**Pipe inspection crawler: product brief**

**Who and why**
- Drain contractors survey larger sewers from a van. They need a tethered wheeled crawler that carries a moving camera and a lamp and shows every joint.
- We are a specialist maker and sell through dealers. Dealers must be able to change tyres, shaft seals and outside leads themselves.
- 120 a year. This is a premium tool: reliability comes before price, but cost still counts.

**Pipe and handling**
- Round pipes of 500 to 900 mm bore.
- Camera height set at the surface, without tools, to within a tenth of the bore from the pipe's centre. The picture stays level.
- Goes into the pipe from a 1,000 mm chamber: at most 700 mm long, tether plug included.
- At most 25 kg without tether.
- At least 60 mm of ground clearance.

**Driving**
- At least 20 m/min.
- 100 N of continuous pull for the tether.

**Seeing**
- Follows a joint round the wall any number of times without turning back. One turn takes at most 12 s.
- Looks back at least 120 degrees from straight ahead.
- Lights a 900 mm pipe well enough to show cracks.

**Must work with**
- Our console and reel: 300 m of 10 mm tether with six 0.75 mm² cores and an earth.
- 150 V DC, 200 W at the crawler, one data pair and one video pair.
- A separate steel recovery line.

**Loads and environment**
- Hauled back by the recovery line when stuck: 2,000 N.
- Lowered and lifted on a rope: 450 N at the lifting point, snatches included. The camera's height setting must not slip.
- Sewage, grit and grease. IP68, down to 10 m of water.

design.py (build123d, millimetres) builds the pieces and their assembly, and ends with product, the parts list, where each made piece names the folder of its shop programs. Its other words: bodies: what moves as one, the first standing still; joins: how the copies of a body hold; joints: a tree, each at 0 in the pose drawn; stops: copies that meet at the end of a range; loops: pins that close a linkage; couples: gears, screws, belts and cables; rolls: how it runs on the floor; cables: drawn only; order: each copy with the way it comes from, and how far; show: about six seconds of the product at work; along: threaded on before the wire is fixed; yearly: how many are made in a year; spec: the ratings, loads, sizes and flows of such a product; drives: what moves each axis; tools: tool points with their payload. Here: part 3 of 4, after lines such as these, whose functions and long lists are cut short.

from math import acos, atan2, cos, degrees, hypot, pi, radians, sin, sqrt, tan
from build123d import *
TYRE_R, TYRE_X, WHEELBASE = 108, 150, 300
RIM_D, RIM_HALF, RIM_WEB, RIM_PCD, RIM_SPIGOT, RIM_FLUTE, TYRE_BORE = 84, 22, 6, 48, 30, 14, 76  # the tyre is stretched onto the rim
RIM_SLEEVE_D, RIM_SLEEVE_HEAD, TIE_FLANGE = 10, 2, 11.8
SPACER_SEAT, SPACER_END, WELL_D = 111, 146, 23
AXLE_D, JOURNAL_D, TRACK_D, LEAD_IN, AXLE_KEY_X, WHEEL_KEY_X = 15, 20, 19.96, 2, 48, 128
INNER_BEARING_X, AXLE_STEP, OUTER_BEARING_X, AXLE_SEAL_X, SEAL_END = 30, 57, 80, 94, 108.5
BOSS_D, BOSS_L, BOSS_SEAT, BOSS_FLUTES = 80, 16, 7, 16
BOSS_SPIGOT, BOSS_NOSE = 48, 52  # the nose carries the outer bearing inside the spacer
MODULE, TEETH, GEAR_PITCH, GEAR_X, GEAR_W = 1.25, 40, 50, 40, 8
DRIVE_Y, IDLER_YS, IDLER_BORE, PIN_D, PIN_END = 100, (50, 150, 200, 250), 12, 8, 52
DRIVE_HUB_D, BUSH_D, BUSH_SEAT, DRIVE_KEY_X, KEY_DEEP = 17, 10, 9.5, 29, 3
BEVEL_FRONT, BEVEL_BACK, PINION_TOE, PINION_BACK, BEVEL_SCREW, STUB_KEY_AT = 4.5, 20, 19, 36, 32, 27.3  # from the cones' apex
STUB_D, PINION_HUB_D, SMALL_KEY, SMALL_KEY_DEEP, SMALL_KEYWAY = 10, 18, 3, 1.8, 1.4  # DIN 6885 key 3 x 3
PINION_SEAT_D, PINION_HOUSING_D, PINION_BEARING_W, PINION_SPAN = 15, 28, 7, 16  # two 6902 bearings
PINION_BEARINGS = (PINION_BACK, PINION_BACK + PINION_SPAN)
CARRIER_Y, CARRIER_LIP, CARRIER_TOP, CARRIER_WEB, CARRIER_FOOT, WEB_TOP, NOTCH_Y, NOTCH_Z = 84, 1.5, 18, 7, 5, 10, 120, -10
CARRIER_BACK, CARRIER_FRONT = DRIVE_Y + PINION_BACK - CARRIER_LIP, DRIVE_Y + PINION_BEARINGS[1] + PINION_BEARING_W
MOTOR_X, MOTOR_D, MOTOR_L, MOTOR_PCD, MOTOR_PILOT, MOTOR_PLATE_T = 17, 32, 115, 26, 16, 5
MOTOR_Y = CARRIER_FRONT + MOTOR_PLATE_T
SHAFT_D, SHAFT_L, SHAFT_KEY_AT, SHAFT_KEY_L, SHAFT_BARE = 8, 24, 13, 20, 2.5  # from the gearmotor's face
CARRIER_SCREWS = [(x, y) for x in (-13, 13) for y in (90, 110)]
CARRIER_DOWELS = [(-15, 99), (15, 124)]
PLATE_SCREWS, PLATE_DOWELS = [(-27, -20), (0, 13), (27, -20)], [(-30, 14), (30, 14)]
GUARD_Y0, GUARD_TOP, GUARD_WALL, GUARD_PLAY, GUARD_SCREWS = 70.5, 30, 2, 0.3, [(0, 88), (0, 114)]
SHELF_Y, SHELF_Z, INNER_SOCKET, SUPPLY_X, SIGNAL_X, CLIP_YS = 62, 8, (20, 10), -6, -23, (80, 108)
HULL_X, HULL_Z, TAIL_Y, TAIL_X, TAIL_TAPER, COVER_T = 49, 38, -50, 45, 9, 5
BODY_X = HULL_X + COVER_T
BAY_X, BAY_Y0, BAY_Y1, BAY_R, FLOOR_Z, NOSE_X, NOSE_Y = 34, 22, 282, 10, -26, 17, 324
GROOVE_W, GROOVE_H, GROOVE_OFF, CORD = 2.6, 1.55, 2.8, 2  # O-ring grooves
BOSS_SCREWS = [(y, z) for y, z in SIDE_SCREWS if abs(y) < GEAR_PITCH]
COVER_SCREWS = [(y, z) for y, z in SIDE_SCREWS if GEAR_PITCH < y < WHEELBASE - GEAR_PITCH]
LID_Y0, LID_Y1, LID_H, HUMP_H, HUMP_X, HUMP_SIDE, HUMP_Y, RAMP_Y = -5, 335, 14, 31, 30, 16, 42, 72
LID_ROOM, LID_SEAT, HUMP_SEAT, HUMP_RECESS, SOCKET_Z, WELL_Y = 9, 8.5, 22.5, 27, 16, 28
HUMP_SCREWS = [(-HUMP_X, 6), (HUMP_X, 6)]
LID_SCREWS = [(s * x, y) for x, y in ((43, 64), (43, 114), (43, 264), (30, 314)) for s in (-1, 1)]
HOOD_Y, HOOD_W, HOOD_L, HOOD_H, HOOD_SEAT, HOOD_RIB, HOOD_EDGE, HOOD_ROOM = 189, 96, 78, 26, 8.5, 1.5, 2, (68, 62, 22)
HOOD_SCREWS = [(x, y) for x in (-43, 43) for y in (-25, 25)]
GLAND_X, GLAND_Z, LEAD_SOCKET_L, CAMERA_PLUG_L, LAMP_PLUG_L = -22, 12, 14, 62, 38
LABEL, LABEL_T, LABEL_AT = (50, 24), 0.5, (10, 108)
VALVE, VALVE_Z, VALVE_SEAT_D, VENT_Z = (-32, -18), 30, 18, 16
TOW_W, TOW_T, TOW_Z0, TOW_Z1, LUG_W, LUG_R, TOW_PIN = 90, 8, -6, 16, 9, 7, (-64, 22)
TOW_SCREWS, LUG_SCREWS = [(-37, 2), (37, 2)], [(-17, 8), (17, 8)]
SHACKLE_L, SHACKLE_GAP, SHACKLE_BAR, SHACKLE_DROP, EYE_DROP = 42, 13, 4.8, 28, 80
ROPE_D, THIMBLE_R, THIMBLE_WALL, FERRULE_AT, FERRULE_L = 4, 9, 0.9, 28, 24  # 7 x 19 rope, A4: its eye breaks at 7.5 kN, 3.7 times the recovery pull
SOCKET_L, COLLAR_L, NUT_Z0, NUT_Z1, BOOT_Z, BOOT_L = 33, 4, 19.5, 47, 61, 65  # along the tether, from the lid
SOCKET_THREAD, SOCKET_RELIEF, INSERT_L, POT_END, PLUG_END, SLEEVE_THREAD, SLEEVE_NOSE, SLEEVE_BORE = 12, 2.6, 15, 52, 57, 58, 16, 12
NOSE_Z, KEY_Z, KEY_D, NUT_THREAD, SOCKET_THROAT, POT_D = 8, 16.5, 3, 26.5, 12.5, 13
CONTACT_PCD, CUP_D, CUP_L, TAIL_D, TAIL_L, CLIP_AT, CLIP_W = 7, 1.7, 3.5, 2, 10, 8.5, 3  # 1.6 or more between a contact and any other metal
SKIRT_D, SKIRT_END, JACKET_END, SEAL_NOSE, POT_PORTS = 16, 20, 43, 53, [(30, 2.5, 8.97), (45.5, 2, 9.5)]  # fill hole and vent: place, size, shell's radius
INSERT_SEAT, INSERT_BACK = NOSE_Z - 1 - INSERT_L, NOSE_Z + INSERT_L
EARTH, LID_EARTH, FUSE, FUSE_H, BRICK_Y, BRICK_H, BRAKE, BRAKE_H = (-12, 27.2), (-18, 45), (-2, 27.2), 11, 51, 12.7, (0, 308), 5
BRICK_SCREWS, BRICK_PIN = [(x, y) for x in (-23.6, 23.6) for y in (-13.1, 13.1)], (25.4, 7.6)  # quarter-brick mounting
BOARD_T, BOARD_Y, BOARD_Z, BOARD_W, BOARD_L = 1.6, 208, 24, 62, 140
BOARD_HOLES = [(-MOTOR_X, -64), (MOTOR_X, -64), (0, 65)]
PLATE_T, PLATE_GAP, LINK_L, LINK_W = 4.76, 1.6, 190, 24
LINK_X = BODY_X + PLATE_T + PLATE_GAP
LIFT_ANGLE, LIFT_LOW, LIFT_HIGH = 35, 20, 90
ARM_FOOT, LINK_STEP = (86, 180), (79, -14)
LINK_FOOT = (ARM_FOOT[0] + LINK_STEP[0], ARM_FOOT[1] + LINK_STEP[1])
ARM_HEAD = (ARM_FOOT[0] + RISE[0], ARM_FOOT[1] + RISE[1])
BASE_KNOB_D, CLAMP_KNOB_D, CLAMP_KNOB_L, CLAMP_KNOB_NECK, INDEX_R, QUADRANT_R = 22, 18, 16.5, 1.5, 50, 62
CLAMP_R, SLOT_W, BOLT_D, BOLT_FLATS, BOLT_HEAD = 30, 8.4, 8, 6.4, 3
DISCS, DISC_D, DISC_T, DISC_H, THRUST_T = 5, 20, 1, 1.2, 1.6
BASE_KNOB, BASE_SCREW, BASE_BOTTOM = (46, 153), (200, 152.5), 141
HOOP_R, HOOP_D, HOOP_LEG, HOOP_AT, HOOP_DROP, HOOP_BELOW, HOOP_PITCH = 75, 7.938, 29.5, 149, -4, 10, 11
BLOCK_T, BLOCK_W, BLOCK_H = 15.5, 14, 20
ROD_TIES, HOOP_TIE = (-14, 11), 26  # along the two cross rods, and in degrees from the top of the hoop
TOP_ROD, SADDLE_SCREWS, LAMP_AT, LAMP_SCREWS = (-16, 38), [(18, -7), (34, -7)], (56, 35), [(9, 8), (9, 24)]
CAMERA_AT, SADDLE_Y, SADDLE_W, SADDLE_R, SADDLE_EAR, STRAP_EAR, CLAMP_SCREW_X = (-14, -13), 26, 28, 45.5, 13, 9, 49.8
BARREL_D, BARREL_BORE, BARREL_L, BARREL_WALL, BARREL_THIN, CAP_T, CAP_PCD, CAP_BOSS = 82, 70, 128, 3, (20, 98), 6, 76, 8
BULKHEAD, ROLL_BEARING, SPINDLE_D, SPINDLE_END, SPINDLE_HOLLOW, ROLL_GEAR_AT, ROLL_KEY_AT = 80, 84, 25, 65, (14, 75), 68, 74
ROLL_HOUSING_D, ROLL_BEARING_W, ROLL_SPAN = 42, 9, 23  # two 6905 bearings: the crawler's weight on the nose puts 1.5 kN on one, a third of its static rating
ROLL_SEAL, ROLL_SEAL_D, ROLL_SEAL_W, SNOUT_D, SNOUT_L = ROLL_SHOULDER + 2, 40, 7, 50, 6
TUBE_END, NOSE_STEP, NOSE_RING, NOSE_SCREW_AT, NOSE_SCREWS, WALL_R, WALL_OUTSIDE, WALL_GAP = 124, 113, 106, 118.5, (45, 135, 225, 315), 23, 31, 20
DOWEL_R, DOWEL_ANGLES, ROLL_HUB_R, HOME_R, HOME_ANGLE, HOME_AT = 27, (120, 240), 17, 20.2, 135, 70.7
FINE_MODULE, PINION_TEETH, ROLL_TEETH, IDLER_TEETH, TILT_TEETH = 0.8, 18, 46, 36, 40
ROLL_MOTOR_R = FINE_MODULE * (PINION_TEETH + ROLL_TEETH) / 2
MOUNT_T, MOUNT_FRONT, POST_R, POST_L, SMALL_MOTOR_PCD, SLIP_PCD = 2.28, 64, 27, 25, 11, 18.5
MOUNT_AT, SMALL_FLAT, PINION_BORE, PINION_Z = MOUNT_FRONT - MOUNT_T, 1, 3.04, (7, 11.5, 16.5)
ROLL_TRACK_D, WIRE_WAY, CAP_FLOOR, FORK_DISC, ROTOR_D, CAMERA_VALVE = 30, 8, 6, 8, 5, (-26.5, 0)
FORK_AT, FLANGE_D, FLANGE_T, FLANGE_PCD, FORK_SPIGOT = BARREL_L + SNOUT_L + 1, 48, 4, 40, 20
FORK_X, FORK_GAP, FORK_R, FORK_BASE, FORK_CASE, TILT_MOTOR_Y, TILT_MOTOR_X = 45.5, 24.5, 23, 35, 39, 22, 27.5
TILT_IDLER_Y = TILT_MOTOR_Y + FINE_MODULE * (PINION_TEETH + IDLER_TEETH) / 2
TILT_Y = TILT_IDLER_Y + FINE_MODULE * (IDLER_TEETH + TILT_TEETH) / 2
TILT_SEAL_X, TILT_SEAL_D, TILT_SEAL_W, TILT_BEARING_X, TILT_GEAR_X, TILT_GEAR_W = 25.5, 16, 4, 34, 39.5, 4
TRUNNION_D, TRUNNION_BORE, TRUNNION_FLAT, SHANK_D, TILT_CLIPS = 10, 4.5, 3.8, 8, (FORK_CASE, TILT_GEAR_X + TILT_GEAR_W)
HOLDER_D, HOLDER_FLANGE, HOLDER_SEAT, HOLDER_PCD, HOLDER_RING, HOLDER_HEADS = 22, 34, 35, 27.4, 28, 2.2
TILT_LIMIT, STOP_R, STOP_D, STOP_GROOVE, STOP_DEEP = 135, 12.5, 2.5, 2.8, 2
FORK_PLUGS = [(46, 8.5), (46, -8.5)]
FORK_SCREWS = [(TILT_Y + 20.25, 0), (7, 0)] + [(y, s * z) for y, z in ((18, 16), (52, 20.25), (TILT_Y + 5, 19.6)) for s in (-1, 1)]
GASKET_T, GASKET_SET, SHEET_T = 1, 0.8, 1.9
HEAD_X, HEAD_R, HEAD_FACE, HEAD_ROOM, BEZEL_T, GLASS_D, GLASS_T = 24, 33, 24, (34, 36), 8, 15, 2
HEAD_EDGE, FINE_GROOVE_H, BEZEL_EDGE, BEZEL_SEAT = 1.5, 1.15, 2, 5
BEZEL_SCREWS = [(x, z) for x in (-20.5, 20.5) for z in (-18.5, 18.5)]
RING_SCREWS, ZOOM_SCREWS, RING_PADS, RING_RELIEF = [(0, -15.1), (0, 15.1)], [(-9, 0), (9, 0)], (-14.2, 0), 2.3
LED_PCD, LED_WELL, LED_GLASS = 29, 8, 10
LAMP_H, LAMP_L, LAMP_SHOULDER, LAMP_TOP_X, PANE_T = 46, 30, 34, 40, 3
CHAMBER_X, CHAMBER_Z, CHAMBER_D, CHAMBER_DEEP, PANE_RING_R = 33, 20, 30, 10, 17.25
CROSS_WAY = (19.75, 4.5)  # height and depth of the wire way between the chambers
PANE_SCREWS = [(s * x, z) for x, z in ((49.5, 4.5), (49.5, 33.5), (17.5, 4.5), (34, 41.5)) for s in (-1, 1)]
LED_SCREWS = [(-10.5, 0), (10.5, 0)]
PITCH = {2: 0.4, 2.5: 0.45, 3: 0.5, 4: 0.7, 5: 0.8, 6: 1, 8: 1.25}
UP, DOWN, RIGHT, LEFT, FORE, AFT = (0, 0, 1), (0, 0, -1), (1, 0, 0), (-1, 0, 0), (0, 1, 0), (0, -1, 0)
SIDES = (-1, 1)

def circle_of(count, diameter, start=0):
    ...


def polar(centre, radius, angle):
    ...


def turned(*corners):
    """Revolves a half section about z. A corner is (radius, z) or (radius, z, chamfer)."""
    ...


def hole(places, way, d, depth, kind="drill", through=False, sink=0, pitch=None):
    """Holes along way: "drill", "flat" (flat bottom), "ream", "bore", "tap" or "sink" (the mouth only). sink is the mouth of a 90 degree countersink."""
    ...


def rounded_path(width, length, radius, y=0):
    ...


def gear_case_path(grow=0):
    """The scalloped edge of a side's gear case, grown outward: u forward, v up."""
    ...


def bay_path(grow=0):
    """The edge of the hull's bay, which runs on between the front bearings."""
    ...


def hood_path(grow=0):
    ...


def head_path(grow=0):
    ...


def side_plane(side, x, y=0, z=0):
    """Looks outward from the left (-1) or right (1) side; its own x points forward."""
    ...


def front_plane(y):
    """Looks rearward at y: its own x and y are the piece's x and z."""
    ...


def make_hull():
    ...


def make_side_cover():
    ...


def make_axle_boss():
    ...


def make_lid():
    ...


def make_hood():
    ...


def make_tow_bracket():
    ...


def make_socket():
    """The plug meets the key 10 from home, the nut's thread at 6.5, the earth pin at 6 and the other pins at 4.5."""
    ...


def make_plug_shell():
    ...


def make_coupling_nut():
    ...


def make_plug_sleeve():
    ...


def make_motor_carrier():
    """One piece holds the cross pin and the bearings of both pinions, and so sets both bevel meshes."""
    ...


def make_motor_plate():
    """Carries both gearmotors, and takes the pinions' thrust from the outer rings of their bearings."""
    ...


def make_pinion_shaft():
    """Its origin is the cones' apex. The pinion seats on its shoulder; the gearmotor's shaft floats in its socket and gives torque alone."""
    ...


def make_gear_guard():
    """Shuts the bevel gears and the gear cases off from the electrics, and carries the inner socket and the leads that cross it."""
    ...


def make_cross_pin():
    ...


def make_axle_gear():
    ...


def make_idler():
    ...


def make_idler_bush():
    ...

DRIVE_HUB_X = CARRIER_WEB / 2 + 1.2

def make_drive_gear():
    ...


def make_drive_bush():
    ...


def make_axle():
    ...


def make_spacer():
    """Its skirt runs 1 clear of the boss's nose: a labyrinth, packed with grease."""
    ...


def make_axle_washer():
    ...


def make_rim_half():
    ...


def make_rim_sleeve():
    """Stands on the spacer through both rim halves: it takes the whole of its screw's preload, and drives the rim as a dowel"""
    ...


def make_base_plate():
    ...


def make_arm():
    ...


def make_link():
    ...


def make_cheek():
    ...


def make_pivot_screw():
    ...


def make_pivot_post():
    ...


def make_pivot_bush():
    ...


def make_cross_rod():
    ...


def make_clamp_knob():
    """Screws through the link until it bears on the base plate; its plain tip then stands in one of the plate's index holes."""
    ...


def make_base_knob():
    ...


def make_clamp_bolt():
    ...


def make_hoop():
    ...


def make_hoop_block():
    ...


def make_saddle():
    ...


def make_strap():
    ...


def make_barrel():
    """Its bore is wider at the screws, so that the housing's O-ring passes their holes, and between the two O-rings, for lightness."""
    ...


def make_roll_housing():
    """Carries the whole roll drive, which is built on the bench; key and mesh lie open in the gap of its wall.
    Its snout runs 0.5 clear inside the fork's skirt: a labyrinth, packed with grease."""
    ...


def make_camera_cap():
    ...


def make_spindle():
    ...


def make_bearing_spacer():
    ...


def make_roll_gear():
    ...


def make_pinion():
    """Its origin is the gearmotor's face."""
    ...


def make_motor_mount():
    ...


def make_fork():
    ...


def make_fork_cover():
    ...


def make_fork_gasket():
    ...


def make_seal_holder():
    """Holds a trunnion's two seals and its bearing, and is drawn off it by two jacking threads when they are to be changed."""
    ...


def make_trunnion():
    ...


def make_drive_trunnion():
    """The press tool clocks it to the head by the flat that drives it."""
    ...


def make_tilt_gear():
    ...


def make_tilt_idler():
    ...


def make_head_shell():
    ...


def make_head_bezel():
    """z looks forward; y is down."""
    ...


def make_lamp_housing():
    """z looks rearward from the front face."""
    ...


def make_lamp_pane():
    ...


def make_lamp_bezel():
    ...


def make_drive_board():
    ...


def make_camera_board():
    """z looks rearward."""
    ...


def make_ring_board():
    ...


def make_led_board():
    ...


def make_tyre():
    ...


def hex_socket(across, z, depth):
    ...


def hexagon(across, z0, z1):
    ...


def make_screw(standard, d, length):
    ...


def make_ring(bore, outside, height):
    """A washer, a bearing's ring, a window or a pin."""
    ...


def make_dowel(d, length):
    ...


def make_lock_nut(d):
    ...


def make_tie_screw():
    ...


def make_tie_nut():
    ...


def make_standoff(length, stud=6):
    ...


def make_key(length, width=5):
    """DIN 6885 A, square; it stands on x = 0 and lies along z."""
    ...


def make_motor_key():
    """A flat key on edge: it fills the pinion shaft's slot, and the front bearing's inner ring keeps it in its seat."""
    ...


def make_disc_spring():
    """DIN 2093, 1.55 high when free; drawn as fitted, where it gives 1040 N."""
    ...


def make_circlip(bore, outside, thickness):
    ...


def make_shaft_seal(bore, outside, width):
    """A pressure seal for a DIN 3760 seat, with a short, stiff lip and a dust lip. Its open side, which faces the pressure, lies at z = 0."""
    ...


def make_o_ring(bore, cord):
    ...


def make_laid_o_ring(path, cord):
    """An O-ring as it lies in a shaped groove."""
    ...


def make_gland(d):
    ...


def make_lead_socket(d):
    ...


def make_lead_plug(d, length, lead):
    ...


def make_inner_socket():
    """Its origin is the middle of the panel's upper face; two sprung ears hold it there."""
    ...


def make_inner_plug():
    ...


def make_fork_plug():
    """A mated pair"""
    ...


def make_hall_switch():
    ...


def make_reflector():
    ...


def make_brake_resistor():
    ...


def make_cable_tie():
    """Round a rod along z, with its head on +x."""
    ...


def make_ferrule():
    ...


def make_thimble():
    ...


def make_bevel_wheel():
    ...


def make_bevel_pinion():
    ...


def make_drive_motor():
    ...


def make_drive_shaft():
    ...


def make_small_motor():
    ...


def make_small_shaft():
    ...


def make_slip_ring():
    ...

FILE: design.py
def make_zoom_module():
    with BuildPart() as module:
        extrude(Pos(0, 0, -3) * Face(rounded_path(26, 26, 2)), 40, dir=DOWN)
        turned((0, -3), (5.5, -3), (5.5, 7), (4.5, 7), (4.5, 6.5), (0, 6.5))
        with Locations(*[(x, y, -1.5) for x, y in ZOOM_SCREWS]):
            Cylinder(2.2, 3)
        hole([(x, y, 0) for x, y in ZOOM_SCREWS], DOWN, 2, 5, "flat")
    return module.part


def make_converter():
    with BuildPart() as brick:
        extrude(Face(rounded_path(58.4, 36.8, 2)), BRICK_H, dir=UP)
        with Locations(*BRICK_SCREWS):
            Hole(1.7)
    return brick.part


def make_fuse_holder():
    """Its origin is the screw hole in its foot; the fuse lies under the cover, which lifts off."""
    with BuildPart() as holder:
        with Locations((-3.5, 0)):
            Box(7, 9, 2, align=(Align.MIN, Align.CENTER, Align.MIN))
        with Locations((3.5, 0)):
            Box(23.5, 9, FUSE_H, align=(Align.MIN, Align.CENTER, Align.MIN))
        Hole(1.6)
    return holder.part


def make_valve(d, across):
    dome = across / 2 - 0.1
    with BuildPart() as valve:
        turned((0, -d), (d / 2, -d, 0.5), (d / 2, 0), (dome, 0), (dome, 6), (0, 6))
        with Locations((0, 0, 6)):
            Sphere(dome)
        hexagon(across, 0, 5)
    return valve.part


def make_warning_label():
    with BuildPart() as label:
        extrude(Face(rounded_path(*LABEL, 2)), LABEL_T, dir=UP)
    return label.part


def make_boot():
    with BuildPart() as boot:
        with BuildSketch(Plane.XZ):
            with BuildLine():
                skin = Spline((14, 0.3), (13.4, 14), (10.8, 28), (8.5, 42), (7.5, 56), (6.5, BOOT_L))
                Polyline(skin @ 1, (5, BOOT_L), (5, SLEEVE_NOSE + 0.2), (9.8, SLEEVE_NOSE + 0.2), (9.8, 0.3), skin @ 0)
            make_face()
            with Locations((13.5, 2)):
                Circle(1.3)
        revolve(axis=Axis.Z)
    return boot.part


def make_cable_seal():
    with BuildPart() as seal:
        turned((5, SEAL_NOSE), (5.5, SEAL_NOSE), (5.5, PLUG_END - 0.3), (8.4, PLUG_END - 0.3), (8.4, BOOT_Z + 0.3), (SLEEVE_BORE / 2, BOOT_Z + 0.3),
               (SLEEVE_BORE / 2, BOOT_Z + SLEEVE_NOSE), (5, BOOT_Z + SLEEVE_NOSE), (5, BOOT_Z + 1), (4.5, BOOT_Z), (4.5, PLUG_END), (5, PLUG_END - 1))
    return seal.part


def make_shackle():
    """Long D shackle: its pin lies along z, its bow points along x."""
    half = SHACKLE_GAP / 2 + 2.5
    with BuildPart() as shackle:
        with BuildLine(Plane.XZ):
            Line((3.5, half), (SHACKLE_L - half, half))
            ThreePointArc((SHACKLE_L - half, half), (SHACKLE_L, 0), (SHACKLE_L - half, -half))
            Line((SHACKLE_L - half, -half), (3.5, -half))
        with BuildSketch(Plane((3.5, 0, half), z_dir=RIGHT)):
            Circle(SHACKLE_BAR / 2)
        sweep()
        with Locations((0, 0, half), (0, 0, -half)):
            Cylinder(5, 5)
        hole([(0, 0, half + 2.5)], DOWN, 5.2, 5, through=True)
        hole([(0, 0, -half + 2.5)], DOWN, 5, 5, through=True)
    return shackle.part


def make_shackle_pin():
    end = SHACKLE_GAP / 2 + 5
    with BuildPart() as pin:
        turned((0, -end), (2.5, -end, 0.4), (2.5, end), (4, end), (4, end + 3, 0.6), (0, end + 3))
        hex_socket(3, end + 3, 2)
    return pin.part


def make_insert(pins):
    """Contact insert in its pin form, with a lug behind, or in its socket form, with a rib. The earth contact stands in the middle and leads by 1.5."""
    standing = (Align.CENTER, Align.CENTER, Align.MIN)
    with BuildPart() as insert:
        Cylinder(6.97, INSERT_L, align=standing)
        for x, y, d, length in [*[(x, y, 1.5, 5.5) for x, y in circle_of(6, CONTACT_PCD)], (0, 0, 2, 7)]:
            with Locations((x, y, INSERT_L * pins)):
                Cylinder(d / 2, length, align=standing, mode=Mode.ADD if pins else Mode.SUBTRACT)
        for x, y, d, length in [*[(x, y, CUP_D, CUP_L) for x, y in circle_of(6, CONTACT_PCD)], (0, 0, TAIL_D, TAIL_L)]:  # solder cups, and the earth's long tail
            with Locations((x, y, -length if pins else INSERT_L)):
                Cylinder(d / 2, length, align=standing)
        with Locations((6.3, 0, -2.5) if pins else (0, -7.5, INSERT_L - 4.2)):
            Box(*((0.8, KEY_D - 0.1, 2.5) if pins else (KEY_D, 2, 3)), align=standing)
    return insert.part

def make_earth_clip(bore):
    """A split ring that springs out against a shell's bore; its tag is soldered to the tail of the earth contact."""
    r = bore / 2 + 0.12
    with BuildPart() as clip:
        turned((r - 0.4, 0), (r, 0), (r, CLIP_W), (r - 0.4, CLIP_W))
        Box(2, bore, 6, align=(Align.CENTER, Align.MAX, Align.CENTER), mode=Mode.SUBTRACT)
        with BuildSketch():
            Circle(1.6)
            Rectangle(1.5, r - 0.2, align=(Align.CENTER, Align.MIN))
            Circle(TAIL_D / 2, mode=Mode.SUBTRACT)
        extrude(amount=0.4)
    return clip.part


def make_potting():
    """Injected at the lower port, nose down, until it stands in the vent and the neck. It sets round the joints, each core, the combed-out aramid and the jacket's end."""
    r, standing = POT_D / 2 - 0.02, (Align.CENTER, Align.CENTER, Align.MIN)
    clip = Pos(0, 0, INSERT_BACK + CLIP_AT) * make_earth_clip(POT_D)
    with BuildPart() as resin:
        turned((TAIL_D / 2, INSERT_BACK), (r, INSERT_BACK), (r, POT_END), (5.48, POT_END + 0.35), (5.48, SEAL_NOSE), (5, SEAL_NOSE), (5, JACKET_END), (TAIL_D / 2, JACKET_END))
        with Locations(*[(x, y, INSERT_BACK) for x, y in circle_of(6, CONTACT_PCD)]):
            Cylinder(CUP_D / 2, JACKET_END - INSERT_BACK, align=standing, mode=Mode.SUBTRACT)
        add(clip, mode=Mode.SUBTRACT)
        for z, d, outside in POT_PORTS:
            with Locations(Plane((0, -5.5, z), z_dir=AFT)):
                Cylinder(d / 2 - 0.02, outside - 5.7, align=standing)
    return resin.part


# ================================================================ Places

def facing(at, out):
    return Plane(at, z_dir=out).location


def side(s, x, y=0, z=0, turn=0):
    return BODY * side_plane(s, x, y, z).location * Rot(0, 0, turn)


def outward(s, x, place):
    return side_plane(s, x, *place).location


def upright(s, x, place=(0, 0), angle=0):
    """A lift plate whose inner face lies x from the middle."""
    return Plane((x if s > 0 else -x - PLATE_T, *place), FORE, RIGHT).location * Rot(0, 0, angle)


def on_cheek(place):
    return ARM_HEAD[0] + place[0], ARM_HEAD[1] + place[1]


def spot(frame, x, y, z):
    return [round(v, 3) for v in (frame * Pos(x, y, z)).position]


FLIP = Rot(0, 180, 0)
BODY = Pos(0, 0, TYRE_R)
LID = BODY * Pos(0, 0, HULL_Z)
HOOD = LID * Pos(0, HOOD_Y, LID_H)
BOARD = BODY * Pos(0, BOARD_Y, BOARD_Z)
PLUG = LID * Pos(0, 0, SOCKET_Z) * front_plane(LID_Y0).location
SHACKLE = BODY * Plane((0, *TOW_PIN), (0, *polar((0, 0), 1, 180 + SHACKLE_DROP)), RIGHT).location
WIRE_EYE = SHACKLE * Pos(SHACKLE_L, 0) * Rot(0, 0, EYE_DROP - SHACKLE_DROP)
SHELF = BODY * Pos(0, SHELF_Y, SHELF_Z)
EARTHS = [BODY * Pos(*EARTH, FLOOR_Z), LID * Pos(*LID_EARTH, LID_ROOM) * FLIP]
LAMP_SOCKET = HOOD * facing((GLAND_X, HOOD_L / 2, GLAND_Z), FORE)
CORNERS = [(s, y) for s in SIDES for y in (0, WHEELBASE)]
BEVELS = [BODY * Plane((s * MOTOR_X, DRIVE_Y, 0), RIGHT, FORE).location for s in SIDES]
MOTORS = [BODY * Pos(s * MOTOR_X, 0, 0) * front_plane(MOTOR_Y).location for s in SIDES]
PLATE_X, LINK_OUT = BODY_X + PLATE_T, LINK_X + PLATE_T
STACK_OUT = LINK_OUT + DISCS * DISC_H
DISC_STACK = [Pos(0, 0, k * DISC_H) if k % 2 else Pos(0, 0, (k + 1) * DISC_H) * FLIP for k in range(DISCS)]  # in series, the first with its rim on the link
LINK_HEAD, CLAMP, INDEX = on_cheek(LINK_STEP), polar(LINK_FOOT, CLAMP_R, LIFT_ANGLE), polar(LINK_FOOT, INDEX_R, LIFT_ANGLE)
HOOP_FOOT = polar(polar(ARM_FOOT, HOOP_AT, LIFT_ANGLE), HOOP_DROP, -90)
HOOP = Pos(0, HOOP_FOOT[0], HOOP_FOOT[1] + HOOP_LEG - HOOP_BELOW)
CAMERA = Plane((0, *on_cheek(CAMERA_AT)), UP, FORE).location
CAMERA_SOCKET = CAMERA * Pos(0, 0, -CAP_BOSS) * FLIP
HOME = CAMERA * Rot(0, 0, HOME_ANGLE)
SADDLE = Pos(0, *on_cheek((SADDLE_Y, CAMERA_AT[1])))
ROLL_MOTOR = CAMERA * Pos(ROLL_MOTOR_R, 0, MOUNT_AT)
CAMERA_BOARD = CAMERA * Pos(0, 0, MOUNT_AT - POST_L) * Rot(180, 0, 0)
POSTS = circle_of(3, 2 * POST_R, 60)
FORK = Pos(0, *on_cheek(CAMERA_AT)) * Pos(0, FORK_AT, 0)
TILT_MOTOR = FORK * outward(1, TILT_MOTOR_X, (TILT_MOTOR_Y, 0))
PINIONS = [ROLL_MOTOR * Rot(0, 0, 180 / PINION_TEETH), TILT_MOTOR]
HEAD = FORK * Pos(0, TILT_Y, 0)
TRUNNIONS = [HEAD * outward(s, 0, (0, 0)) for s in SIDES]
BEZEL = HEAD * Plane((0, HEAD_FACE, 0), RIGHT, FORE).location
LAMP = Pos(0, *on_cheek(LAMP_AT)) * front_plane(LAMP_L).location
LED_BOARDS = [LAMP * Pos(s * CHAMBER_X, CHAMBER_Z, CHAMBER_DEEP) * FLIP for s in SIDES]
CORD_Z = CORD / 2 - GROOVE_H  # a cord lies on its groove's floor and stands proud of the face

if __name__ == "__main__":
    cap, button, sunk, grub = (lambda d, length, kind=kind: make_screw(kind, d, length) for kind in ("ISO4762", "ISO7380", "ISO10642", "ISO4026"))

    def each(piece, places):
        return [place * piece for place in places]

    def back_to_back(place, width):
        return [place, place * Pos(0, 0, 2 * width) * FLIP]

    tyre, small_motor, small_shaft, pinion = make_tyre(), make_small_motor(), make_small_shaft(), make_pinion()
    roll_bearings, leds = [CAMERA * Pos(0, 0, ROLL_BEARING + k) for k in (0, ROLL_SPAN)], [BEZEL * Pos(x, y) for x, y in circle_of(4, LED_PCD, 45)]
    tilt_bearings = [axis * Pos(0, 0, TILT_BEARING_X) for axis in TRUNNIONS]
    pinion_bearings = [bevel * Pos(0, 0, z) for bevel in BEVELS for z in PINION_BEARINGS]
    assembly = Compound(children=[
        BODY * make_hull(),  # Hull-1
        *each(make_side_cover(), [side(s, HULL_X) for s in SIDES]),  # Side cover
        *each(make_laid_o_ring(gear_case_path(GROOVE_OFF), CORD), [side(s, HULL_X + CORD_Z) for s in SIDES]),  # Cover O-ring
        *each(sunk(4, 12), [side(s, BODY_X, y, z) for s in SIDES for y, z in COVER_SCREWS]),  # Cover screw
        *each(make_axle_boss(), [side(s, BODY_X, y) for s, y in CORNERS]),  # Axle boss
        *each(make_o_ring(BOSS_SPIGOT - 2 * FINE_GROOVE_H, 1.5), [side(s, BODY_X - 2.4, y) for s, y in CORNERS]),  # Boss O-ring
        *each(make_shaft_seal(JOURNAL_D, 30, 7), [side(s, x, y) * way for s, y in CORNERS for x, way in ((AXLE_SEAL_X, Pos()), (SEAL_END, FLIP))]),  # Axle seal
        *each(cap(4, 20), [side(s, BODY_X + BOSS_SEAT, y + u, v) for s, y in CORNERS for u, v in BOSS_SCREWS]),  # Boss screw
        *each(make_ring(21, 32, 9), [side(s, INNER_BEARING_X, y) for s, y in CORNERS]),  # Axle bearing outer
        *each(make_ring(AXLE_D, 20.4, 9), [side(s, INNER_BEARING_X, y) for s, y in CORNERS]),  # Axle bearing inner
        *each(make_ring(27.6, 42, 12), [side(s, OUTER_BEARING_X, y) for s, y in CORNERS]),  # Wheel bearing outer
        *each(make_ring(JOURNAL_D, 27, 12), [side(s, OUTER_BEARING_X, y) for s, y in CORNERS]),  # Wheel bearing inner
        *each(make_axle(), [side(s, 0, y) for s, y in CORNERS]),  # Axle
        *each(make_axle_gear(), [side(s, 0, y) for s, y in CORNERS]),  # Axle gear
        *each(make_key(14), [side(s, AXLE_KEY_X, y + AXLE_D / 2 - KEY_DEEP) for s, y in CORNERS]),  # Gear key
        *each(make_circlip(14.3, 19, 1), [side(s, INNER_BEARING_X - 1, y) for s, y in CORNERS]),  # Axle circlip
        *each(make_key(28), [side(s, WHEEL_KEY_X, y + AXLE_D / 2 - KEY_DEEP) for s, y in CORNERS]),  # Wheel key
        *each(make_spacer(), [side(s, 0, y) for s, y in CORNERS]),  # Spacer
        *each(make_axle_washer(), [side(s, SPACER_END, y) for s, y in CORNERS]),  # Axle washer
        *each(cap(6, 16), [side(s, SPACER_END + 4, y) for s, y in CORNERS]),  # Axle screw
        *each(make_rim_half(), [side(s, TYRE_X, y) * way for s, y in CORNERS for way in (FLIP, Pos())]),  # Rim half
        *each(tyre, [side(s, TYRE_X) for s in SIDES]),  # Rear tyre
        *each(tyre, [side(s, TYRE_X, WHEELBASE) for s in SIDES]),  # Front tyre
        *each(make_rim_sleeve(), [side(s, TYRE_X, y + u, v) for s, y in CORNERS for u, v in circle_of(4, RIM_PCD, 45)]),  # Rim sleeve
        *each(make_tie_screw(), [side(s, TYRE_X + RIM_WEB, y + u, v) for s, y in CORNERS for u, v in circle_of(4, RIM_PCD)]),  # Tie screw
        *each(make_tie_nut(), [side(s, TYRE_X - RIM_WEB, y + u, v) * FLIP for s, y in CORNERS for u, v in circle_of(4, RIM_PCD)]),  # Tie nut
        *each(cap(6, 25), [side(s, TYRE_X + RIM_WEB + RIM_SLEEVE_HEAD, y + u, v) for s, y in CORNERS for u, v in circle_of(4, RIM_PCD, 45)]),  # Rim screw
        *each(make_dowel(PIN_D, PIN_END - BAY_X), [side(s, BAY_X, y) for s in SIDES for y in IDLER_YS]),  # Idler pin
        *each(make_idler(), [side(s, 0, y, 0, y / GEAR_PITCH % 2 * 180 / TEETH) for s in SIDES for y in IDLER_YS]),  # Idler
        *each(make_idler_bush(), [side(s, 0, y) for s in SIDES for y in IDLER_YS]),  # Idler bush
        side(1, 0, DRIVE_Y) * make_cross_pin(),  # Cross pin-1
        BODY * Pos(0, DRIVE_Y, WEB_TOP) * grub(3, 6),  # Pin set screw-1
        *each(make_drive_gear(), [side(s, 0, DRIVE_Y) for s in SIDES]),  # Drive gear
        *each(make_drive_bush(), [side(s, x, DRIVE_Y) * way for s in SIDES for x, way in ((DRIVE_HUB_X, FLIP), (GEAR_X + GEAR_W, Pos()))]),  # Drive bush
        *each(make_key(14), [side(s, DRIVE_KEY_X, DRIVE_Y + DRIVE_HUB_D / 2 - KEY_DEEP) for s in SIDES]),  # Bevel key
        *each(make_bevel_wheel(), [side(s, MOTOR_X, DRIVE_Y) for s in SIDES]),  # Bevel wheel
        *each(make_circlip(16.2, 21.5, 1), [side(s, MOTOR_X + BEVEL_FRONT - 1, DRIVE_Y) for s in SIDES]),  # Bevel circlip
        BODY * make_motor_carrier(),  # Motor carrier-1
        *each(make_dowel(4, 10), [BODY * Pos(x, y, FLOOR_Z - 5) for x, y in CARRIER_DOWELS]),  # Carrier dowel
        *each(cap(4, 12), [BODY * Pos(x, y, FLOOR_Z + CARRIER_FOOT) for x, y in CARRIER_SCREWS]),  # Carrier screw
        *each(make_pinion_shaft(), BEVELS),  # Pinion shaft
        *each(make_ring(19.7, PINION_HOUSING_D, PINION_BEARING_W), pinion_bearings),  # Pinion bearing outer
        *each(make_ring(PINION_SEAT_D, 19.2, PINION_BEARING_W), pinion_bearings),  # Pinion bearing inner
        *each(make_key(16, SMALL_KEY), [b * Pos(STUB_D / 2 - SMALL_KEY_DEEP, 0, STUB_KEY_AT) for b in BEVELS]),  # Pinion key
        *each(make_bevel_pinion(), BEVELS),  # Bevel pinion
        *each(grub(4, 4), [b * facing((0, -PINION_HUB_D / 2, BEVEL_SCREW), AFT) for b in BEVELS]),  # Pinion set screw
        BODY * make_motor_plate(),  # Motor plate-1
        *each(make_dowel(3, 10), [BODY * facing((x, CARRIER_FRONT - 6, z), FORE) for x, z in PLATE_DOWELS]),  # Plate dowel
        *each(cap(4, 16), [BODY * facing((x, MOTOR_Y, z), FORE) for x, z in PLATE_SCREWS]),  # Plate screw
        *each(make_drive_motor(), MOTORS),  # Drive motor
        *each(make_drive_shaft(), MOTORS),  # Drive motor shaft
        *each(make_motor_key(), [m * Pos(SHAFT_D / 2 - SMALL_KEY_DEEP, 0, SHAFT_KEY_AT) for m in MOTORS]),  # Motor key
        *each(sunk(3, 10), [m * Pos(x, y, MOTOR_PLATE_T - 0.2) for m in MOTORS for x, y in circle_of(4, MOTOR_PCD, 45)]),  # Motor screw
        BODY * make_gear_guard(),  # Gear guard-1
        *each(cap(3, 25), [BODY * Pos(x, y, GUARD_TOP) for x, y in GUARD_SCREWS]),  # Guard screw
        SHELF * make_inner_socket(),  # Inner socket-1
        SHELF * make_inner_plug(),  # Inner plug-1
        BODY * Pos(*BRAKE, FLOOR_Z) * make_brake_resistor(),  # Brake resistor-1
        BODY * Pos(*BRAKE, FLOOR_Z + BRAKE_H) * cap(3, 12),  # Resistor screw-1
        BODY * Pos(0, BRICK_Y, FLOOR_Z) * make_converter(),  # Converter-1
        *each(cap(3, 20), [BODY * Pos(x, BRICK_Y + y, FLOOR_Z + BRICK_H) for x, y in BRICK_SCREWS]),  # Converter screw
        BODY * Pos(*FUSE, FLOOR_Z) * make_fuse_holder(),  # Fuse holder-1
        BODY * Pos(*FUSE, FLOOR_Z + 2) * cap(3, 8),  # Fuse screw-1
        *each(make_ring(3.2, 7, 0.8), EARTHS),  # Earth terminal
        *each(cap(3, 6), [earth * Pos(0, 0, 0.8) for earth in EARTHS]),  # Earth screw
        *each(make_standoff(BOARD_Z - FLOOR_Z), [BODY * Pos(x, BOARD_Y + y, FLOOR_Z) for x, y in BOARD_HOLES[2:]]),  # Long standoff
        BOARD * make_drive_board(),  # Drive board-1
        *each(cap(3, 6), [BOARD * Pos(x, y, BOARD_T) for x, y in BOARD_HOLES] + [CAMERA_BOARD * Pos(x, y, BOARD_T) for x, y in POSTS]),  # Board screw
        BODY * Pos(*VALVE, VALVE_Z) * make_valve(8, 11),  # Fill valve-1
        BODY * make_tow_bracket(),  # Tow bracket-1
        *each(cap(6, 20), [BODY * facing((x, TAIL_Y - TOW_T, z), AFT) for x, z in TOW_SCREWS]),  # Tow screw
        *each(sunk(6, 20), [BODY * facing((x, TAIL_Y - TOW_T, z), AFT) for x, z in LUG_SCREWS]),  # Lug screw
        SHACKLE * make_shackle(),  # Shackle-1
        SHACKLE * make_shackle_pin(),  # Shackle pin-1
        WIRE_EYE * make_thimble(),  # Thimble-1
        WIRE_EYE * Pos(FERRULE_AT, 0) * make_ferrule(),  # Wire ferrule-1
        LID * Pos(0, 0, CORD_Z) * make_laid_o_ring(bay_path(GROOVE_OFF), CORD),  # Lid O-ring-1
        LID * make_lid(),  # Lid-1
        LID * Pos(*LABEL_AT, LID_H) * make_warning_label(),  # Warning label-1
        *each(cap(4, 16), [LID * Pos(x, y, LID_SEAT) for x, y in LID_SCREWS]),  # Lid screw
        *each(cap(4, 30), [LID * Pos(x, y, HUMP_SEAT) for x, y in HUMP_SCREWS] + [HOOD * Pos(x, y, HOOD_SEAT) for x, y in HOOD_SCREWS]),  # Long lid screw
        HOOD * make_hood(),  # Hood-1
        HOOD * Pos(0, 0, -CORD_Z) * make_laid_o_ring(hood_path(GROOVE_OFF), CORD),  # Hood O-ring-1
        HOOD * facing((GLAND_X, -HOOD_L / 2, GLAND_Z), AFT) * make_gland(16),  # Lead gland-1
        CAMERA_SOCKET * make_lead_socket(16),  # Camera socket-1
        CAMERA_SOCKET * make_lead_plug(16, CAMERA_PLUG_L, 9),  # Camera plug-1
        LAMP_SOCKET * make_lead_socket(12),  # Lamp socket-1
        LAMP_SOCKET * make_lead_plug(12, LAMP_PLUG_L, 4.5),  # Lamp lead plug-1
        LAMP * Pos(-CHAMBER_X, CHAMBER_Z, LAMP_L) * make_gland(12),  # Lamp gland-1
        PLUG * make_socket(),  # Socket-1
        PLUG * Pos(0, 0, -1.3) * make_o_ring(17.5, 2),  # Socket O-ring-1
        PLUG * facing((0, -7.3, KEY_Z), AFT) * make_dowel(KEY_D, 6),  # Socket key pin-1
        PLUG * Pos(0, 0, INSERT_SEAT) * make_insert(True),  # Pin insert-1
        PLUG * Pos(0, 0, INSERT_SEAT - CLIP_AT) * FLIP * make_earth_clip(SOCKET_THROAT),  # Socket earth clip-1
        PLUG * make_plug_shell(),  # Plug shell-1
        PLUG * Pos(0, 0, 26) * make_o_ring(15.7, 1.5),  # Plug O-ring-1
        PLUG * Pos(0, 0, NOSE_Z) * make_insert(False),  # Socket insert-1
        PLUG * Pos(0, 0, INSERT_BACK + CLIP_AT) * make_earth_clip(POT_D),  # Plug earth clip-1
        PLUG * make_potting(),  # Potting-1
        PLUG * make_coupling_nut(),  # Coupling nut-1
        PLUG * make_cable_seal(),  # Cable seal-1
        PLUG * make_plug_sleeve(),  # Plug sleeve-1
        PLUG * Pos(0, 0, BOOT_Z) * make_boot(),  # Boot-1
        *each(make_base_plate(), [upright(s, BODY_X) for s in SIDES]),  # Base plate
        *each(make_base_knob(), [outward(s, PLATE_X, BASE_KNOB) for s in SIDES]),  # Base knob
        *each(button(5, 16), [outward(s, PLATE_X, BASE_SCREW) for s in SIDES]),  # Base screw
        *each(make_cross_rod(), [outward(1, 0, place) for place in (ARM_FOOT, on_cheek(TOP_ROD))]),  # Cross rod
        *each(make_arm(), [upright(s, LINK_X, ARM_FOOT, LIFT_ANGLE) for s in SIDES]),  # Arm
        *each(make_link(), [upright(s, LINK_X, LINK_FOOT, LIFT_ANGLE) for s in SIDES]),  # Link
        *each(make_pivot_bush(), [outward(s, PLATE_X, place) for place in (ARM_FOOT, ARM_HEAD, LINK_FOOT, LINK_HEAD) for s in SIDES]),  # Pivot bush
        *each(make_pivot_screw(), [outward(s, PLATE_X, place) for place in (ARM_FOOT, ARM_HEAD, LINK_HEAD) for s in SIDES]),  # Pivot screw
        *each(make_lock_nut(5), [outward(s, BODY_X, place) * FLIP for place in (ARM_HEAD, LINK_HEAD) for s in SIDES]),  # Pivot nut
        *each(make_pivot_post(), [outward(s, PLATE_X, LINK_FOOT) for s in SIDES]),  # Pivot post
        *each(button(5, 16), [outward(s, BODY_X, LINK_FOOT) * FLIP for s in SIDES]),  # Post screw
        *each(make_clamp_knob(), [outward(s, LINK_OUT, INDEX) for s in SIDES]),  # Clamp knob
        *each(make_ring(6.4, 12, THRUST_T), [outward(s, STACK_OUT, CLAMP) for s in SIDES]),  # Thrust washer
        *each(make_ring(8.4, DISC_D, PLATE_GAP), [outward(s, x, CLAMP) for x in (PLATE_X, BODY_X - PLATE_GAP) for s in SIDES]),  # Friction washer
        *each(make_disc_spring(), [outward(s, LINK_OUT, CLAMP) * place for s in SIDES for place in DISC_STACK]),  # Disc spring
        *each(make_clamp_bolt(), [outward(s, BODY_X - PLATE_GAP, CLAMP) * Rot(0, 0, s * LIFT_ANGLE) for s in SIDES]),  # Clamp bolt
        *each(make_lock_nut(6), [outward(s, STACK_OUT + THRUST_T, CLAMP) for s in SIDES]),  # Clamp nut
        HOOP * make_hoop(),  # Hoop-1
        *each(make_cable_tie(), [*[outward(1, x, rod) for x, rod in zip(ROD_TIES, (ARM_FOOT, on_cheek(TOP_ROD)))], HOOP * Rot(0, HOOP_TIE - 90, 0) * Pos(HOOP_R, 0)]),  # Cable tie
        *each(make_hoop_block(), [Pos(s * LINK_OUT, *HOOP_FOOT) * Rot(0, 0, 90 - 90 * s) for s in SIDES]),  # Hoop block
        *each(button(4, 20), [outward(s, LINK_OUT + BLOCK_T, polar(HOOP_FOOT, k * HOOP_PITCH / 2, 90)) for s in SIDES for k in SIDES]),  # Hoop screw
        *each(make_cheek(), [upright(s, BODY_X, ARM_HEAD) for s in SIDES]),  # Cheek
        *each(button(5, 12), [outward(s, PLATE_X, on_cheek(place)) for s in SIDES for place in (TOP_ROD, *SADDLE_SCREWS)]),  # Cheek screw
        SADDLE * make_saddle(),  # Saddle-1
        SADDLE * FLIP * make_strap(),  # Strap-1
        *each(cap(4, 20), [SADDLE * Pos(s * CLAMP_SCREW_X, 0, SADDLE_EAR) for s in SIDES]),  # Strap screw
        CAMERA * make_barrel(),  # Barrel-1
        CAMERA * make_roll_housing(),  # Roll housing-1
        CAMERA * Pos(0, 0, NOSE_RING) * make_o_ring(66.9, 2),  # Housing O-ring-1
        *each(sunk(3, 12), [CAMERA * Rot(0, 0, angle) * facing((BARREL_D / 2 - 0.2, 0, NOSE_SCREW_AT), RIGHT) for angle in NOSE_SCREWS]),  # Housing screw
        CAMERA * make_camera_cap(),  # Camera cap-1
        CAMERA * Pos(*CAMERA_VALVE) * FLIP * make_valve(5, 8),  # Camera valve-1
        CAMERA * Pos(0, 0, 9.3) * make_o_ring(66.9, 2),  # Cap O-ring-1
        *each(button(3, 12), [CAMERA * Pos(x, y, 0) * FLIP for x, y in circle_of(6, CAP_PCD)]),  # Cap screw
        *each(make_shaft_seal(ROLL_TRACK_D, ROLL_SEAL_D, ROLL_SEAL_W), back_to_back(CAMERA * Pos(0, 0, ROLL_SEAL), ROLL_SEAL_W)),  # Roll seal
        *each(make_ring(30.7, ROLL_HOUSING_D, ROLL_BEARING_W), roll_bearings),  # Roll bearing outer
        *each(make_ring(SPINDLE_D, 30.1, ROLL_BEARING_W), roll_bearings),  # Roll bearing inner
        CAMERA * Pos(0, 0, ROLL_BEARING + ROLL_BEARING_W) * make_bearing_spacer(),  # Bearing spacer-1
        CAMERA * Pos(0, 0, ROLL_BEARING - 1.75) * make_circlip(37, 44.5, 1.75),  # Bearing circlip-1
        CAMERA * make_spindle(),  # Spindle-1
        CAMERA * Pos(0, 0, FORK_AT + FLANGE_T + 2.3) * make_o_ring(17.7, 1.5),  # Spindle O-ring-1
        *each(sunk(3, 10), [CAMERA * Pos(x, y, FORK_AT) * FLIP for x, y in circle_of(4, FLANGE_PCD, 45)]),  # Flange screw
        CAMERA * make_roll_gear(),  # Roll gear-1
        CAMERA * Pos(SPINDLE_D / 2 - KEY_DEEP, 0, ROLL_KEY_AT) * make_key(10),  # Roll key-1
        CAMERA * Pos(0, 0, ROLL_GEAR_AT - 1.2) * make_circlip(23.9, 30, 1.2),  # Spindle circlip-1
        HOME * facing((ROLL_HUB_R - 2.1, 0, HOME_AT), RIGHT) * make_ring(0, 3, 2),  # Home magnet-1
        HOME * Pos(HOME_R, 0, MOUNT_AT) * make_hall_switch(),  # Home sensor-1
        *each(make_dowel(3, 8), [CAMERA * Pos(*polar((0, 0), DOWEL_R, angle), MOUNT_FRONT - 3) for angle in DOWEL_ANGLES]),  # Mount dowel
        CAMERA * Pos(0, 0, MOUNT_AT) * make_motor_mount(),  # Motor mount-1
        *each(make_standoff(POST_L, 8), [CAMERA * Pos(x, y, MOUNT_AT) * FLIP for x, y in POSTS]),  # Board standoff
        CAMERA_BOARD * make_camera_board(),  # Camera board-1
        *each(small_motor, [ROLL_MOTOR, TILT_MOTOR]),  # Camera motor
        *each(small_shaft, PINIONS),  # Camera motor shaft
        *each(pinion, PINIONS),  # Pinion
        *each(cap(2, 6), [m * Pos(x, y, MOUNT_T) for m in (ROLL_MOTOR, TILT_MOTOR) for x, y in circle_of(2, SMALL_MOTOR_PCD, 90)]),  # Camera motor screw
        CAMERA * Pos(0, 0, MOUNT_AT) * make_slip_ring(),  # Slip ring-1
        CAMERA * Pos(0, 0, MOUNT_AT - 3.95) * make_ring(0, ROTOR_D, 15),  # Slip ring rotor-1
        CAMERA * Pos(0, 0, SPINDLE_END + 1) * make_ring(ROTOR_D - 0.2, WIRE_WAY + 0.5, 6),  # Rotor sleeve-1
        *each(cap(2, 4), [CAMERA * Pos(x, y, MOUNT_AT - 2) * FLIP for x, y in circle_of(2, SLIP_PCD, 90)]),  # Slip ring screw
        FORK * make_fork(),  # Fork-1
        *each(make_fork_gasket(), [FORK * outward(s, FORK_X - (GASKET_T - GASKET_SET) / 2, (0, 0)) for s in SIDES]),  # Fork gasket
        *each(make_fork_cover(), [FORK * outward(s, FORK_X + GASKET_SET, (0, 0)) for s in SIDES]),  # Fork cover
        *each(button(2.5, 8), [FORK * outward(s, FORK_X + GASKET_SET + SHEET_T, place) for s in SIDES for place in FORK_SCREWS]),  # Fork screw

        *each(make_seal_holder(), TRUNNIONS),  # Seal holder
        *each(make_o_ring(HOLDER_D - 2 * FINE_GROOVE_H, 1.5), [axis * Pos(0, 0, HOLDER_RING) for axis in TRUNNIONS]),  # Holder O-ring
        *each(cap(2, 8), [axis * Pos(x, y, FORK_CASE - HOLDER_HEADS) for axis in TRUNNIONS for x, y in circle_of(2, HOLDER_PCD, 90)]),  # Holder screw
        *each(make_shaft_seal(TRUNNION_D, TILT_SEAL_D, TILT_SEAL_W), [p for axis in TRUNNIONS for p in back_to_back(axis * Pos(0, 0, TILT_SEAL_X), TILT_SEAL_W)]),  # Tilt seal
        *each(make_ring(13.4, 19, 5), tilt_bearings),  # Tilt bearing outer
        *each(make_ring(TRUNNION_D, 12.9, 5), tilt_bearings),  # Tilt bearing inner
        FORK * outward(1, FORK_CASE - 5, (TILT_IDLER_Y, 0)) * make_dowel(4, 12),  # Tilt idler pin-1
        FORK * outward(1, FORK_CASE - 3.8, (TILT_Y - STOP_R, 0)) * make_dowel(STOP_D, 6),  # Tilt stop pin-1
        *each(make_fork_plug(), [FORK * outward(-1, FORK_CASE, place) for place in FORK_PLUGS]),  # Fork plug
        FORK * outward(1, 0, (TILT_IDLER_Y, 0)) * Rot(0, 0, 180 / IDLER_TEETH) * make_tilt_idler(),  # Tilt idler-1
        TRUNNIONS[1] * make_tilt_gear(),  # Tilt gear-1
        TRUNNIONS[0] * make_trunnion(),  # Trunnion-1
        TRUNNIONS[1] * make_drive_trunnion(),  # Drive trunnion-1
        *each(make_circlip(9.6, 12.8, 1), [axis * Pos(0, 0, x + 0.05) for axis, x in zip(TRUNNIONS, TILT_CLIPS)]),  # Tilt circlip
        HEAD * make_head_shell(),  # Head shell-1
        BEZEL * Pos(0, 0, -0.4) * make_laid_o_ring(head_path(2.2), 1.5),  # Head O-ring-1
        BEZEL * make_head_bezel(),  # Head bezel-1
        *each(cap(2.5, 10), [BEZEL * Pos(x, y, BEZEL_SEAT) for x, y in BEZEL_SCREWS]),  # Bezel screw
        BEZEL * Pos(0, 0, BEZEL_T - GLASS_T) * make_ring(0, GLASS_D, GLASS_T),  # Window-1
        *each(make_reflector(), leds),  # Reflector
        *each(make_ring(0, LED_GLASS, GLASS_T), [led * Pos(0, 0, BEZEL_T - GLASS_T) for led in leds]),  # Light window
        BEZEL * Pos(0, 0, -BOARD_T) * make_ring_board(),  # Ring board-1
        BEZEL * Pos(0, 0, -BOARD_T) * make_zoom_module(),  # Zoom module-1
        *each(cap(2, 5), [BEZEL * Pos(x, y, -BOARD_T) * FLIP for x, y in RING_SCREWS] + [BEZEL * Pos(x, y, 0) for x, y in ZOOM_SCREWS]),  # Ring screw
        LAMP * make_lamp_housing(),  # Lamp housing-1
        *each(make_led_board(), LED_BOARDS),  # LED board
        *each(cap(2.5, 6), [b * Pos(x, y, BOARD_T) for b in LED_BOARDS for x, y in LED_SCREWS]),  # LED screw
        LAMP * facing((0.3 - BODY_X, *CROSS_WAY), LEFT) * grub(4, 5),  # Lamp plug-1
        *each(make_o_ring(2 * PANE_RING_R - 1.5, 1.5), [LAMP * Pos(s * CHAMBER_X, CHAMBER_Z, FINE_GROOVE_H - 0.75) for s in SIDES]),  # Pane O-ring
        LAMP * Pos(0, 0, -PANE_T) * make_lamp_pane(),  # Lamp pane-1
        LAMP * Pos(0, 0, -PANE_T - SHEET_T) * make_lamp_bezel(),  # Lamp bezel-1
        *each(button(3, 12), [LAMP * Pos(x, z, -PANE_T - SHEET_T) * FLIP for x, z in PANE_SCREWS]),  # Pane screw
        *each(button(4, 12), [outward(s, PLATE_X, on_cheek((LAMP_AT[0] + y, LAMP_AT[1] + z))) for s in SIDES for y, z in LAMP_SCREWS]),  # Lamp screw
    ])


# ================================================================ Product

def n(piece, *numbers):
    return [f"{piece}-{k}" for k in numbers]


def nth(piece, index, each=1):
    """The copies of a piece that belong to side or corner number index, from 0."""
    return n(piece, *range(index * each + 1, (index + 1) * each + 1))


def one(*pieces):
    return [f"{piece}-1" for piece in pieces]


def put(copies, way=None, travel=30):
    return {"put": copies, "from": list(way), "travel": travel} if way else {"put": copies}


def bearing(name, number):
    return [f"{name} bearing {ring}-{number}" for ring in ("inner", "outer")]


def built(name, *steps):
    return {"group": name, "steps": list(steps)}


def male(d, z0, z1, pitch=None):
    return {"male": True, "d": d, "pitch": pitch or PITCH[d], "from": [0, 0, z0], "to": [0, 0, z1]}


def female(d, places, z0, z1, pitch=None):
    return [{"male": False, "d": d, "pitch": pitch or PITCH[d], "from": [x, y, z0], "to": [x, y, z1]} for x, y in places]


ALU, STAINLESS, FREE_STAINLESS, SHAFT_STEEL, GEAR_STEEL = "aluminium 6061-T6", "stainless steel 304", "stainless steel 303", "stainless steel 420", "case-hardening steel 16MnCr5"
OLIVE, BLACK, COATED = "#8b9482 anodised", "#17171a anodised", "#1b1a1a paint"  # natural hard anodising, black anodising, powder coat
MADE = {
    "Hull": (ALU, OLIVE), "Lid": (ALU, OLIVE), "Hood": (ALU, BLACK), "Side cover": (ALU, BLACK), "Axle boss": (ALU, BLACK), "Motor carrier": (ALU, "aluminium"),
    "Motor plate": (ALU, "aluminium"), "Pinion shaft": ("alloy steel 42CrMo4", "steel"),
    "Axle": (SHAFT_STEEL, "stainless steel"), "Axle gear": (GEAR_STEEL, "steel"), "Idler": (GEAR_STEEL, "steel"), "Drive gear": (GEAR_STEEL, "steel"),
    "Idler bush": ("phosphor bronze", "bronze"), "Drive bush": ("phosphor bronze", "bronze"), "Cross pin": (SHAFT_STEEL, "steel"), "Gear guard": ("PA12", "white plastic"),
    "Spacer": (ALU, "aluminium"), "Axle washer": (FREE_STAINLESS, "stainless steel"), "Rim half": ("acetal (POM)", "black plastic"), "Rim sleeve": (FREE_STAINLESS, "stainless steel"),
    "Tow bracket": (STAINLESS, "blackened steel"), "Socket": (FREE_STAINLESS, "stainless steel"), "Plug shell": (FREE_STAINLESS, "stainless steel"),
    "Coupling nut": (FREE_STAINLESS, "stainless steel"), "Plug sleeve": (FREE_STAINLESS, "stainless steel"),
    "Base plate": (STAINLESS, COATED), "Arm": (STAINLESS, COATED), "Link": (STAINLESS, COATED), "Cheek": (ALU, COATED), "Hoop": ("stainless spring steel 301", COATED),
    "Base knob": (FREE_STAINLESS, "blackened steel"), "Clamp knob": (FREE_STAINLESS, "blackened steel"), "Clamp bolt": ("phosphor bronze", "bronze"),
    "Pivot screw": (FREE_STAINLESS, "blackened steel"), "Pivot post": (FREE_STAINLESS, "blackened steel"), "Cross rod": (FREE_STAINLESS, "blackened steel"),
    "Pivot bush": ("acetal (POM)", "black plastic"), "Hoop block": (ALU, BLACK), "Saddle": (ALU, BLACK), "Strap": (ALU, BLACK),
    "Barrel": (ALU, BLACK), "Roll housing": (ALU, BLACK), "Camera cap": (ALU, BLACK), "Spindle": (SHAFT_STEEL, "stainless steel"), "Roll gear": ("brass C360", "brass"),
    "Pinion": (FREE_STAINLESS, "steel"), "Motor mount": (STAINLESS, "stainless steel"), "Fork": (ALU, "aluminium"), "Fork cover": (STAINLESS, "stainless steel"),
    "Fork gasket": ("rubber NBR", "black rubber"), "Tilt idler": ("brass C360", "brass"), "Tilt gear": (FREE_STAINLESS, "stainless steel"),
    "Bearing spacer": (FREE_STAINLESS, "stainless steel"), "Seal holder": (ALU, BLACK), "Drive trunnion": (SHAFT_STEEL, "stainless steel"),
    "Trunnion": (SHAFT_STEEL, "stainless steel"), "Head shell": (ALU, BLACK), "Head bezel": (ALU, BLACK),
    "Lamp housing": (ALU, BLACK), "Lamp pane": ("acrylic", "clear"), "Lamp bezel": (STAINLESS, "stainless steel"),
    "Drive board": ("FR4", "green plastic"), "Camera board": ("FR4", "green plastic"), "Ring board": ("FR4", "black plastic"),
    "LED board": ("FR4", "white plastic"),
}
STANDARD = {  # screws and pivots go in with medium threadlocker, glands and sockets with thread sealant; the lamp plug and the socket's key pin are sealed with epoxy
    "Cover screw": "ISO10642 M4x12", "Boss screw": "ISO4762 M4x20", "Axle screw": "ISO4762 M6x16", "Rim screw": "ISO4762 M6x25",
    "Axle bearing outer": "BEARING 6002", "Axle bearing inner": "BEARING 6002", "Idler pin": "ISO2338 8x18", "Carrier screw": "ISO4762 M4x12",
    "Motor screw": "ISO10642 M3x10", "Pinion set screw": "ISO4026 M4x4", "Converter screw": "ISO4762 M3x20", "Earth screw": "ISO4762 M3x6", "Board screw": "ISO4762 M3x6",
    "Pin set screw": "ISO4026 M3x6", "Fuse screw": "ISO4762 M3x8", "Post screw": "ISO7380 M5x16", "Lamp plug": "ISO4026 M4x5", "Lug screw": "ISO10642 M6x20",
    "Tow screw": "ISO4762 M6x20", "Lid screw": "ISO4762 M4x16", "Long lid screw": "ISO4762 M4x30", "Lead gland": "GLAND M16", "Lamp gland": "GLAND M12",
    "Base screw": "ISO7380 M5x16", "Pivot nut": "ISO7040 M5", "Hoop screw": "ISO7380 M4x20", "Cheek screw": "ISO7380 M5x12",
    "Strap screw": "ISO4762 M4x20", "Cap screw": "ISO7380 M3x12", "Holder screw": "ISO4762 M2x8",
    "Flange screw": "ISO10642 M3x10", "Camera motor screw": "ISO4762 M2x6", "Slip ring screw": "ISO4762 M2x4",
    "Fork screw": "ISO7380 M2.5x8", "Tilt bearing outer": "BEARING 6800", "Tilt bearing inner": "BEARING 6800", "Tilt idler pin": "ISO2338 4x12",
    "Bezel screw": "ISO4762 M2.5x10", "Ring screw": "ISO4762 M2x5", "LED screw": "ISO4762 M2.5x6", "Pane screw": "ISO7380 M3x12", "Lamp screw": "ISO7380 M4x12",
    "Wheel bearing outer": "BEARING 6004", "Wheel bearing inner": "BEARING 6004", "Guard screw": "ISO4762 M3x25", "Resistor screw": "ISO4762 M3x12",
    "Carrier dowel": "ISO2338 4x10", "Mount dowel": "ISO2338 3x8", "Tilt stop pin": "ISO2338 2.5x6", "Home magnet": "MAGNET 3x2", "Housing screw": "ISO10642 M3x12",
    "Thrust washer": "ISO7089 M6", "Clamp nut": "ISO7040 M6", "Socket key pin": "ISO2338 3x6",
    "Pinion bearing outer": "BEARING 6902", "Pinion bearing inner": "BEARING 6902", "Plate dowel": "ISO2338 3x10", "Plate screw": "ISO4762 M4x16",
}
SEALS = {
    "Cover O-ring": "O-ring 268 x 2 NBR", "Lid O-ring": "O-ring 228 x 2 NBR", "Hood O-ring": "O-ring 82 x 2 NBR", "Head O-ring": "O-ring 43 x 1.5 NBR",
    "Boss O-ring": "O-ring 45 x 1.5 NBR", "Socket O-ring": "O-ring 17 x 2 NBR", "Plug O-ring": "O-ring 15 x 1.5 NBR", "Cap O-ring": "O-ring 66 x 2 NBR",
    "Spindle O-ring": "O-ring 17 x 1.5 NBR", "Pane O-ring": "O-ring 33 x 1.5 NBR", "Axle seal": "double-lip pressure shaft seal 20 x 30 x 7 NBR, 5 bar",
    "Roll seal": "pressure shaft seal 30 x 40 x 7 NBR, 5 bar, stainless garter", "Tilt seal": "pressure shaft seal 10 x 16 x 4 NBR, 5 bar, stainless garter",
    "Holder O-ring": "O-ring 19 x 1.5 NBR", "Boot": "strain-relief boot NBR for 10 mm cable", "Cable seal": "sealing grommet NBR for 10 mm cable", "Housing O-ring": "O-ring 66 x 2 NBR",
}
CIRCLIPS = {"Axle circlip": "circlip DIN 471 15 x 1", "Bevel circlip": "circlip DIN 471 17 x 1", "Spindle circlip": "circlip DIN 471 25 x 1.2",
            "Bearing circlip": "circlip DIN 472 42 x 1.75", "Tilt circlip": "circlip DIN 471 10 x 1"}
KEYS = {"Gear key": "5 x 5 x 14", "Bevel key": "5 x 5 x 14", "Roll key": "5 x 5 x 10", "Pinion key": "3 x 3 x 16"}
STANDOFFS = {"Long standoff": (BOARD_Z - FLOOR_Z, 6), "Board standoff": (POST_L, 8)}
DRIVE_MOTOR, SMALL_MOTOR = "DC gear motor 32 mm, 36 V 75 W, 111:1, with encoder", "DC gear motor 16 mm, 12 V 3 W, 370:1, with encoder and slip clutch"
SLIP_RING, SHACKLE_NAME, TYRE = "capsule slip ring 12.5 mm, 12 ways, 2 A", "long D shackle 5 mm A4, 2.5 kN", "ribbed polyurethane foam tyre 216 x 88"
pieces = {
    **{name: {"folder": name.lower().replace(" ", "_"), "material": material, "finish": finish} for name, (material, finish) in MADE.items()},
    **{name: {"bought": size, **({"finish": "stainless steel", "material": STAINLESS} if size.startswith("ISO") and "idler" not in name.lower() else {})} for name, size in STANDARD.items()},
    **{name: {"bought": size, "material": "rubber NBR", "finish": "black rubber"} for name, size in SEALS.items()},
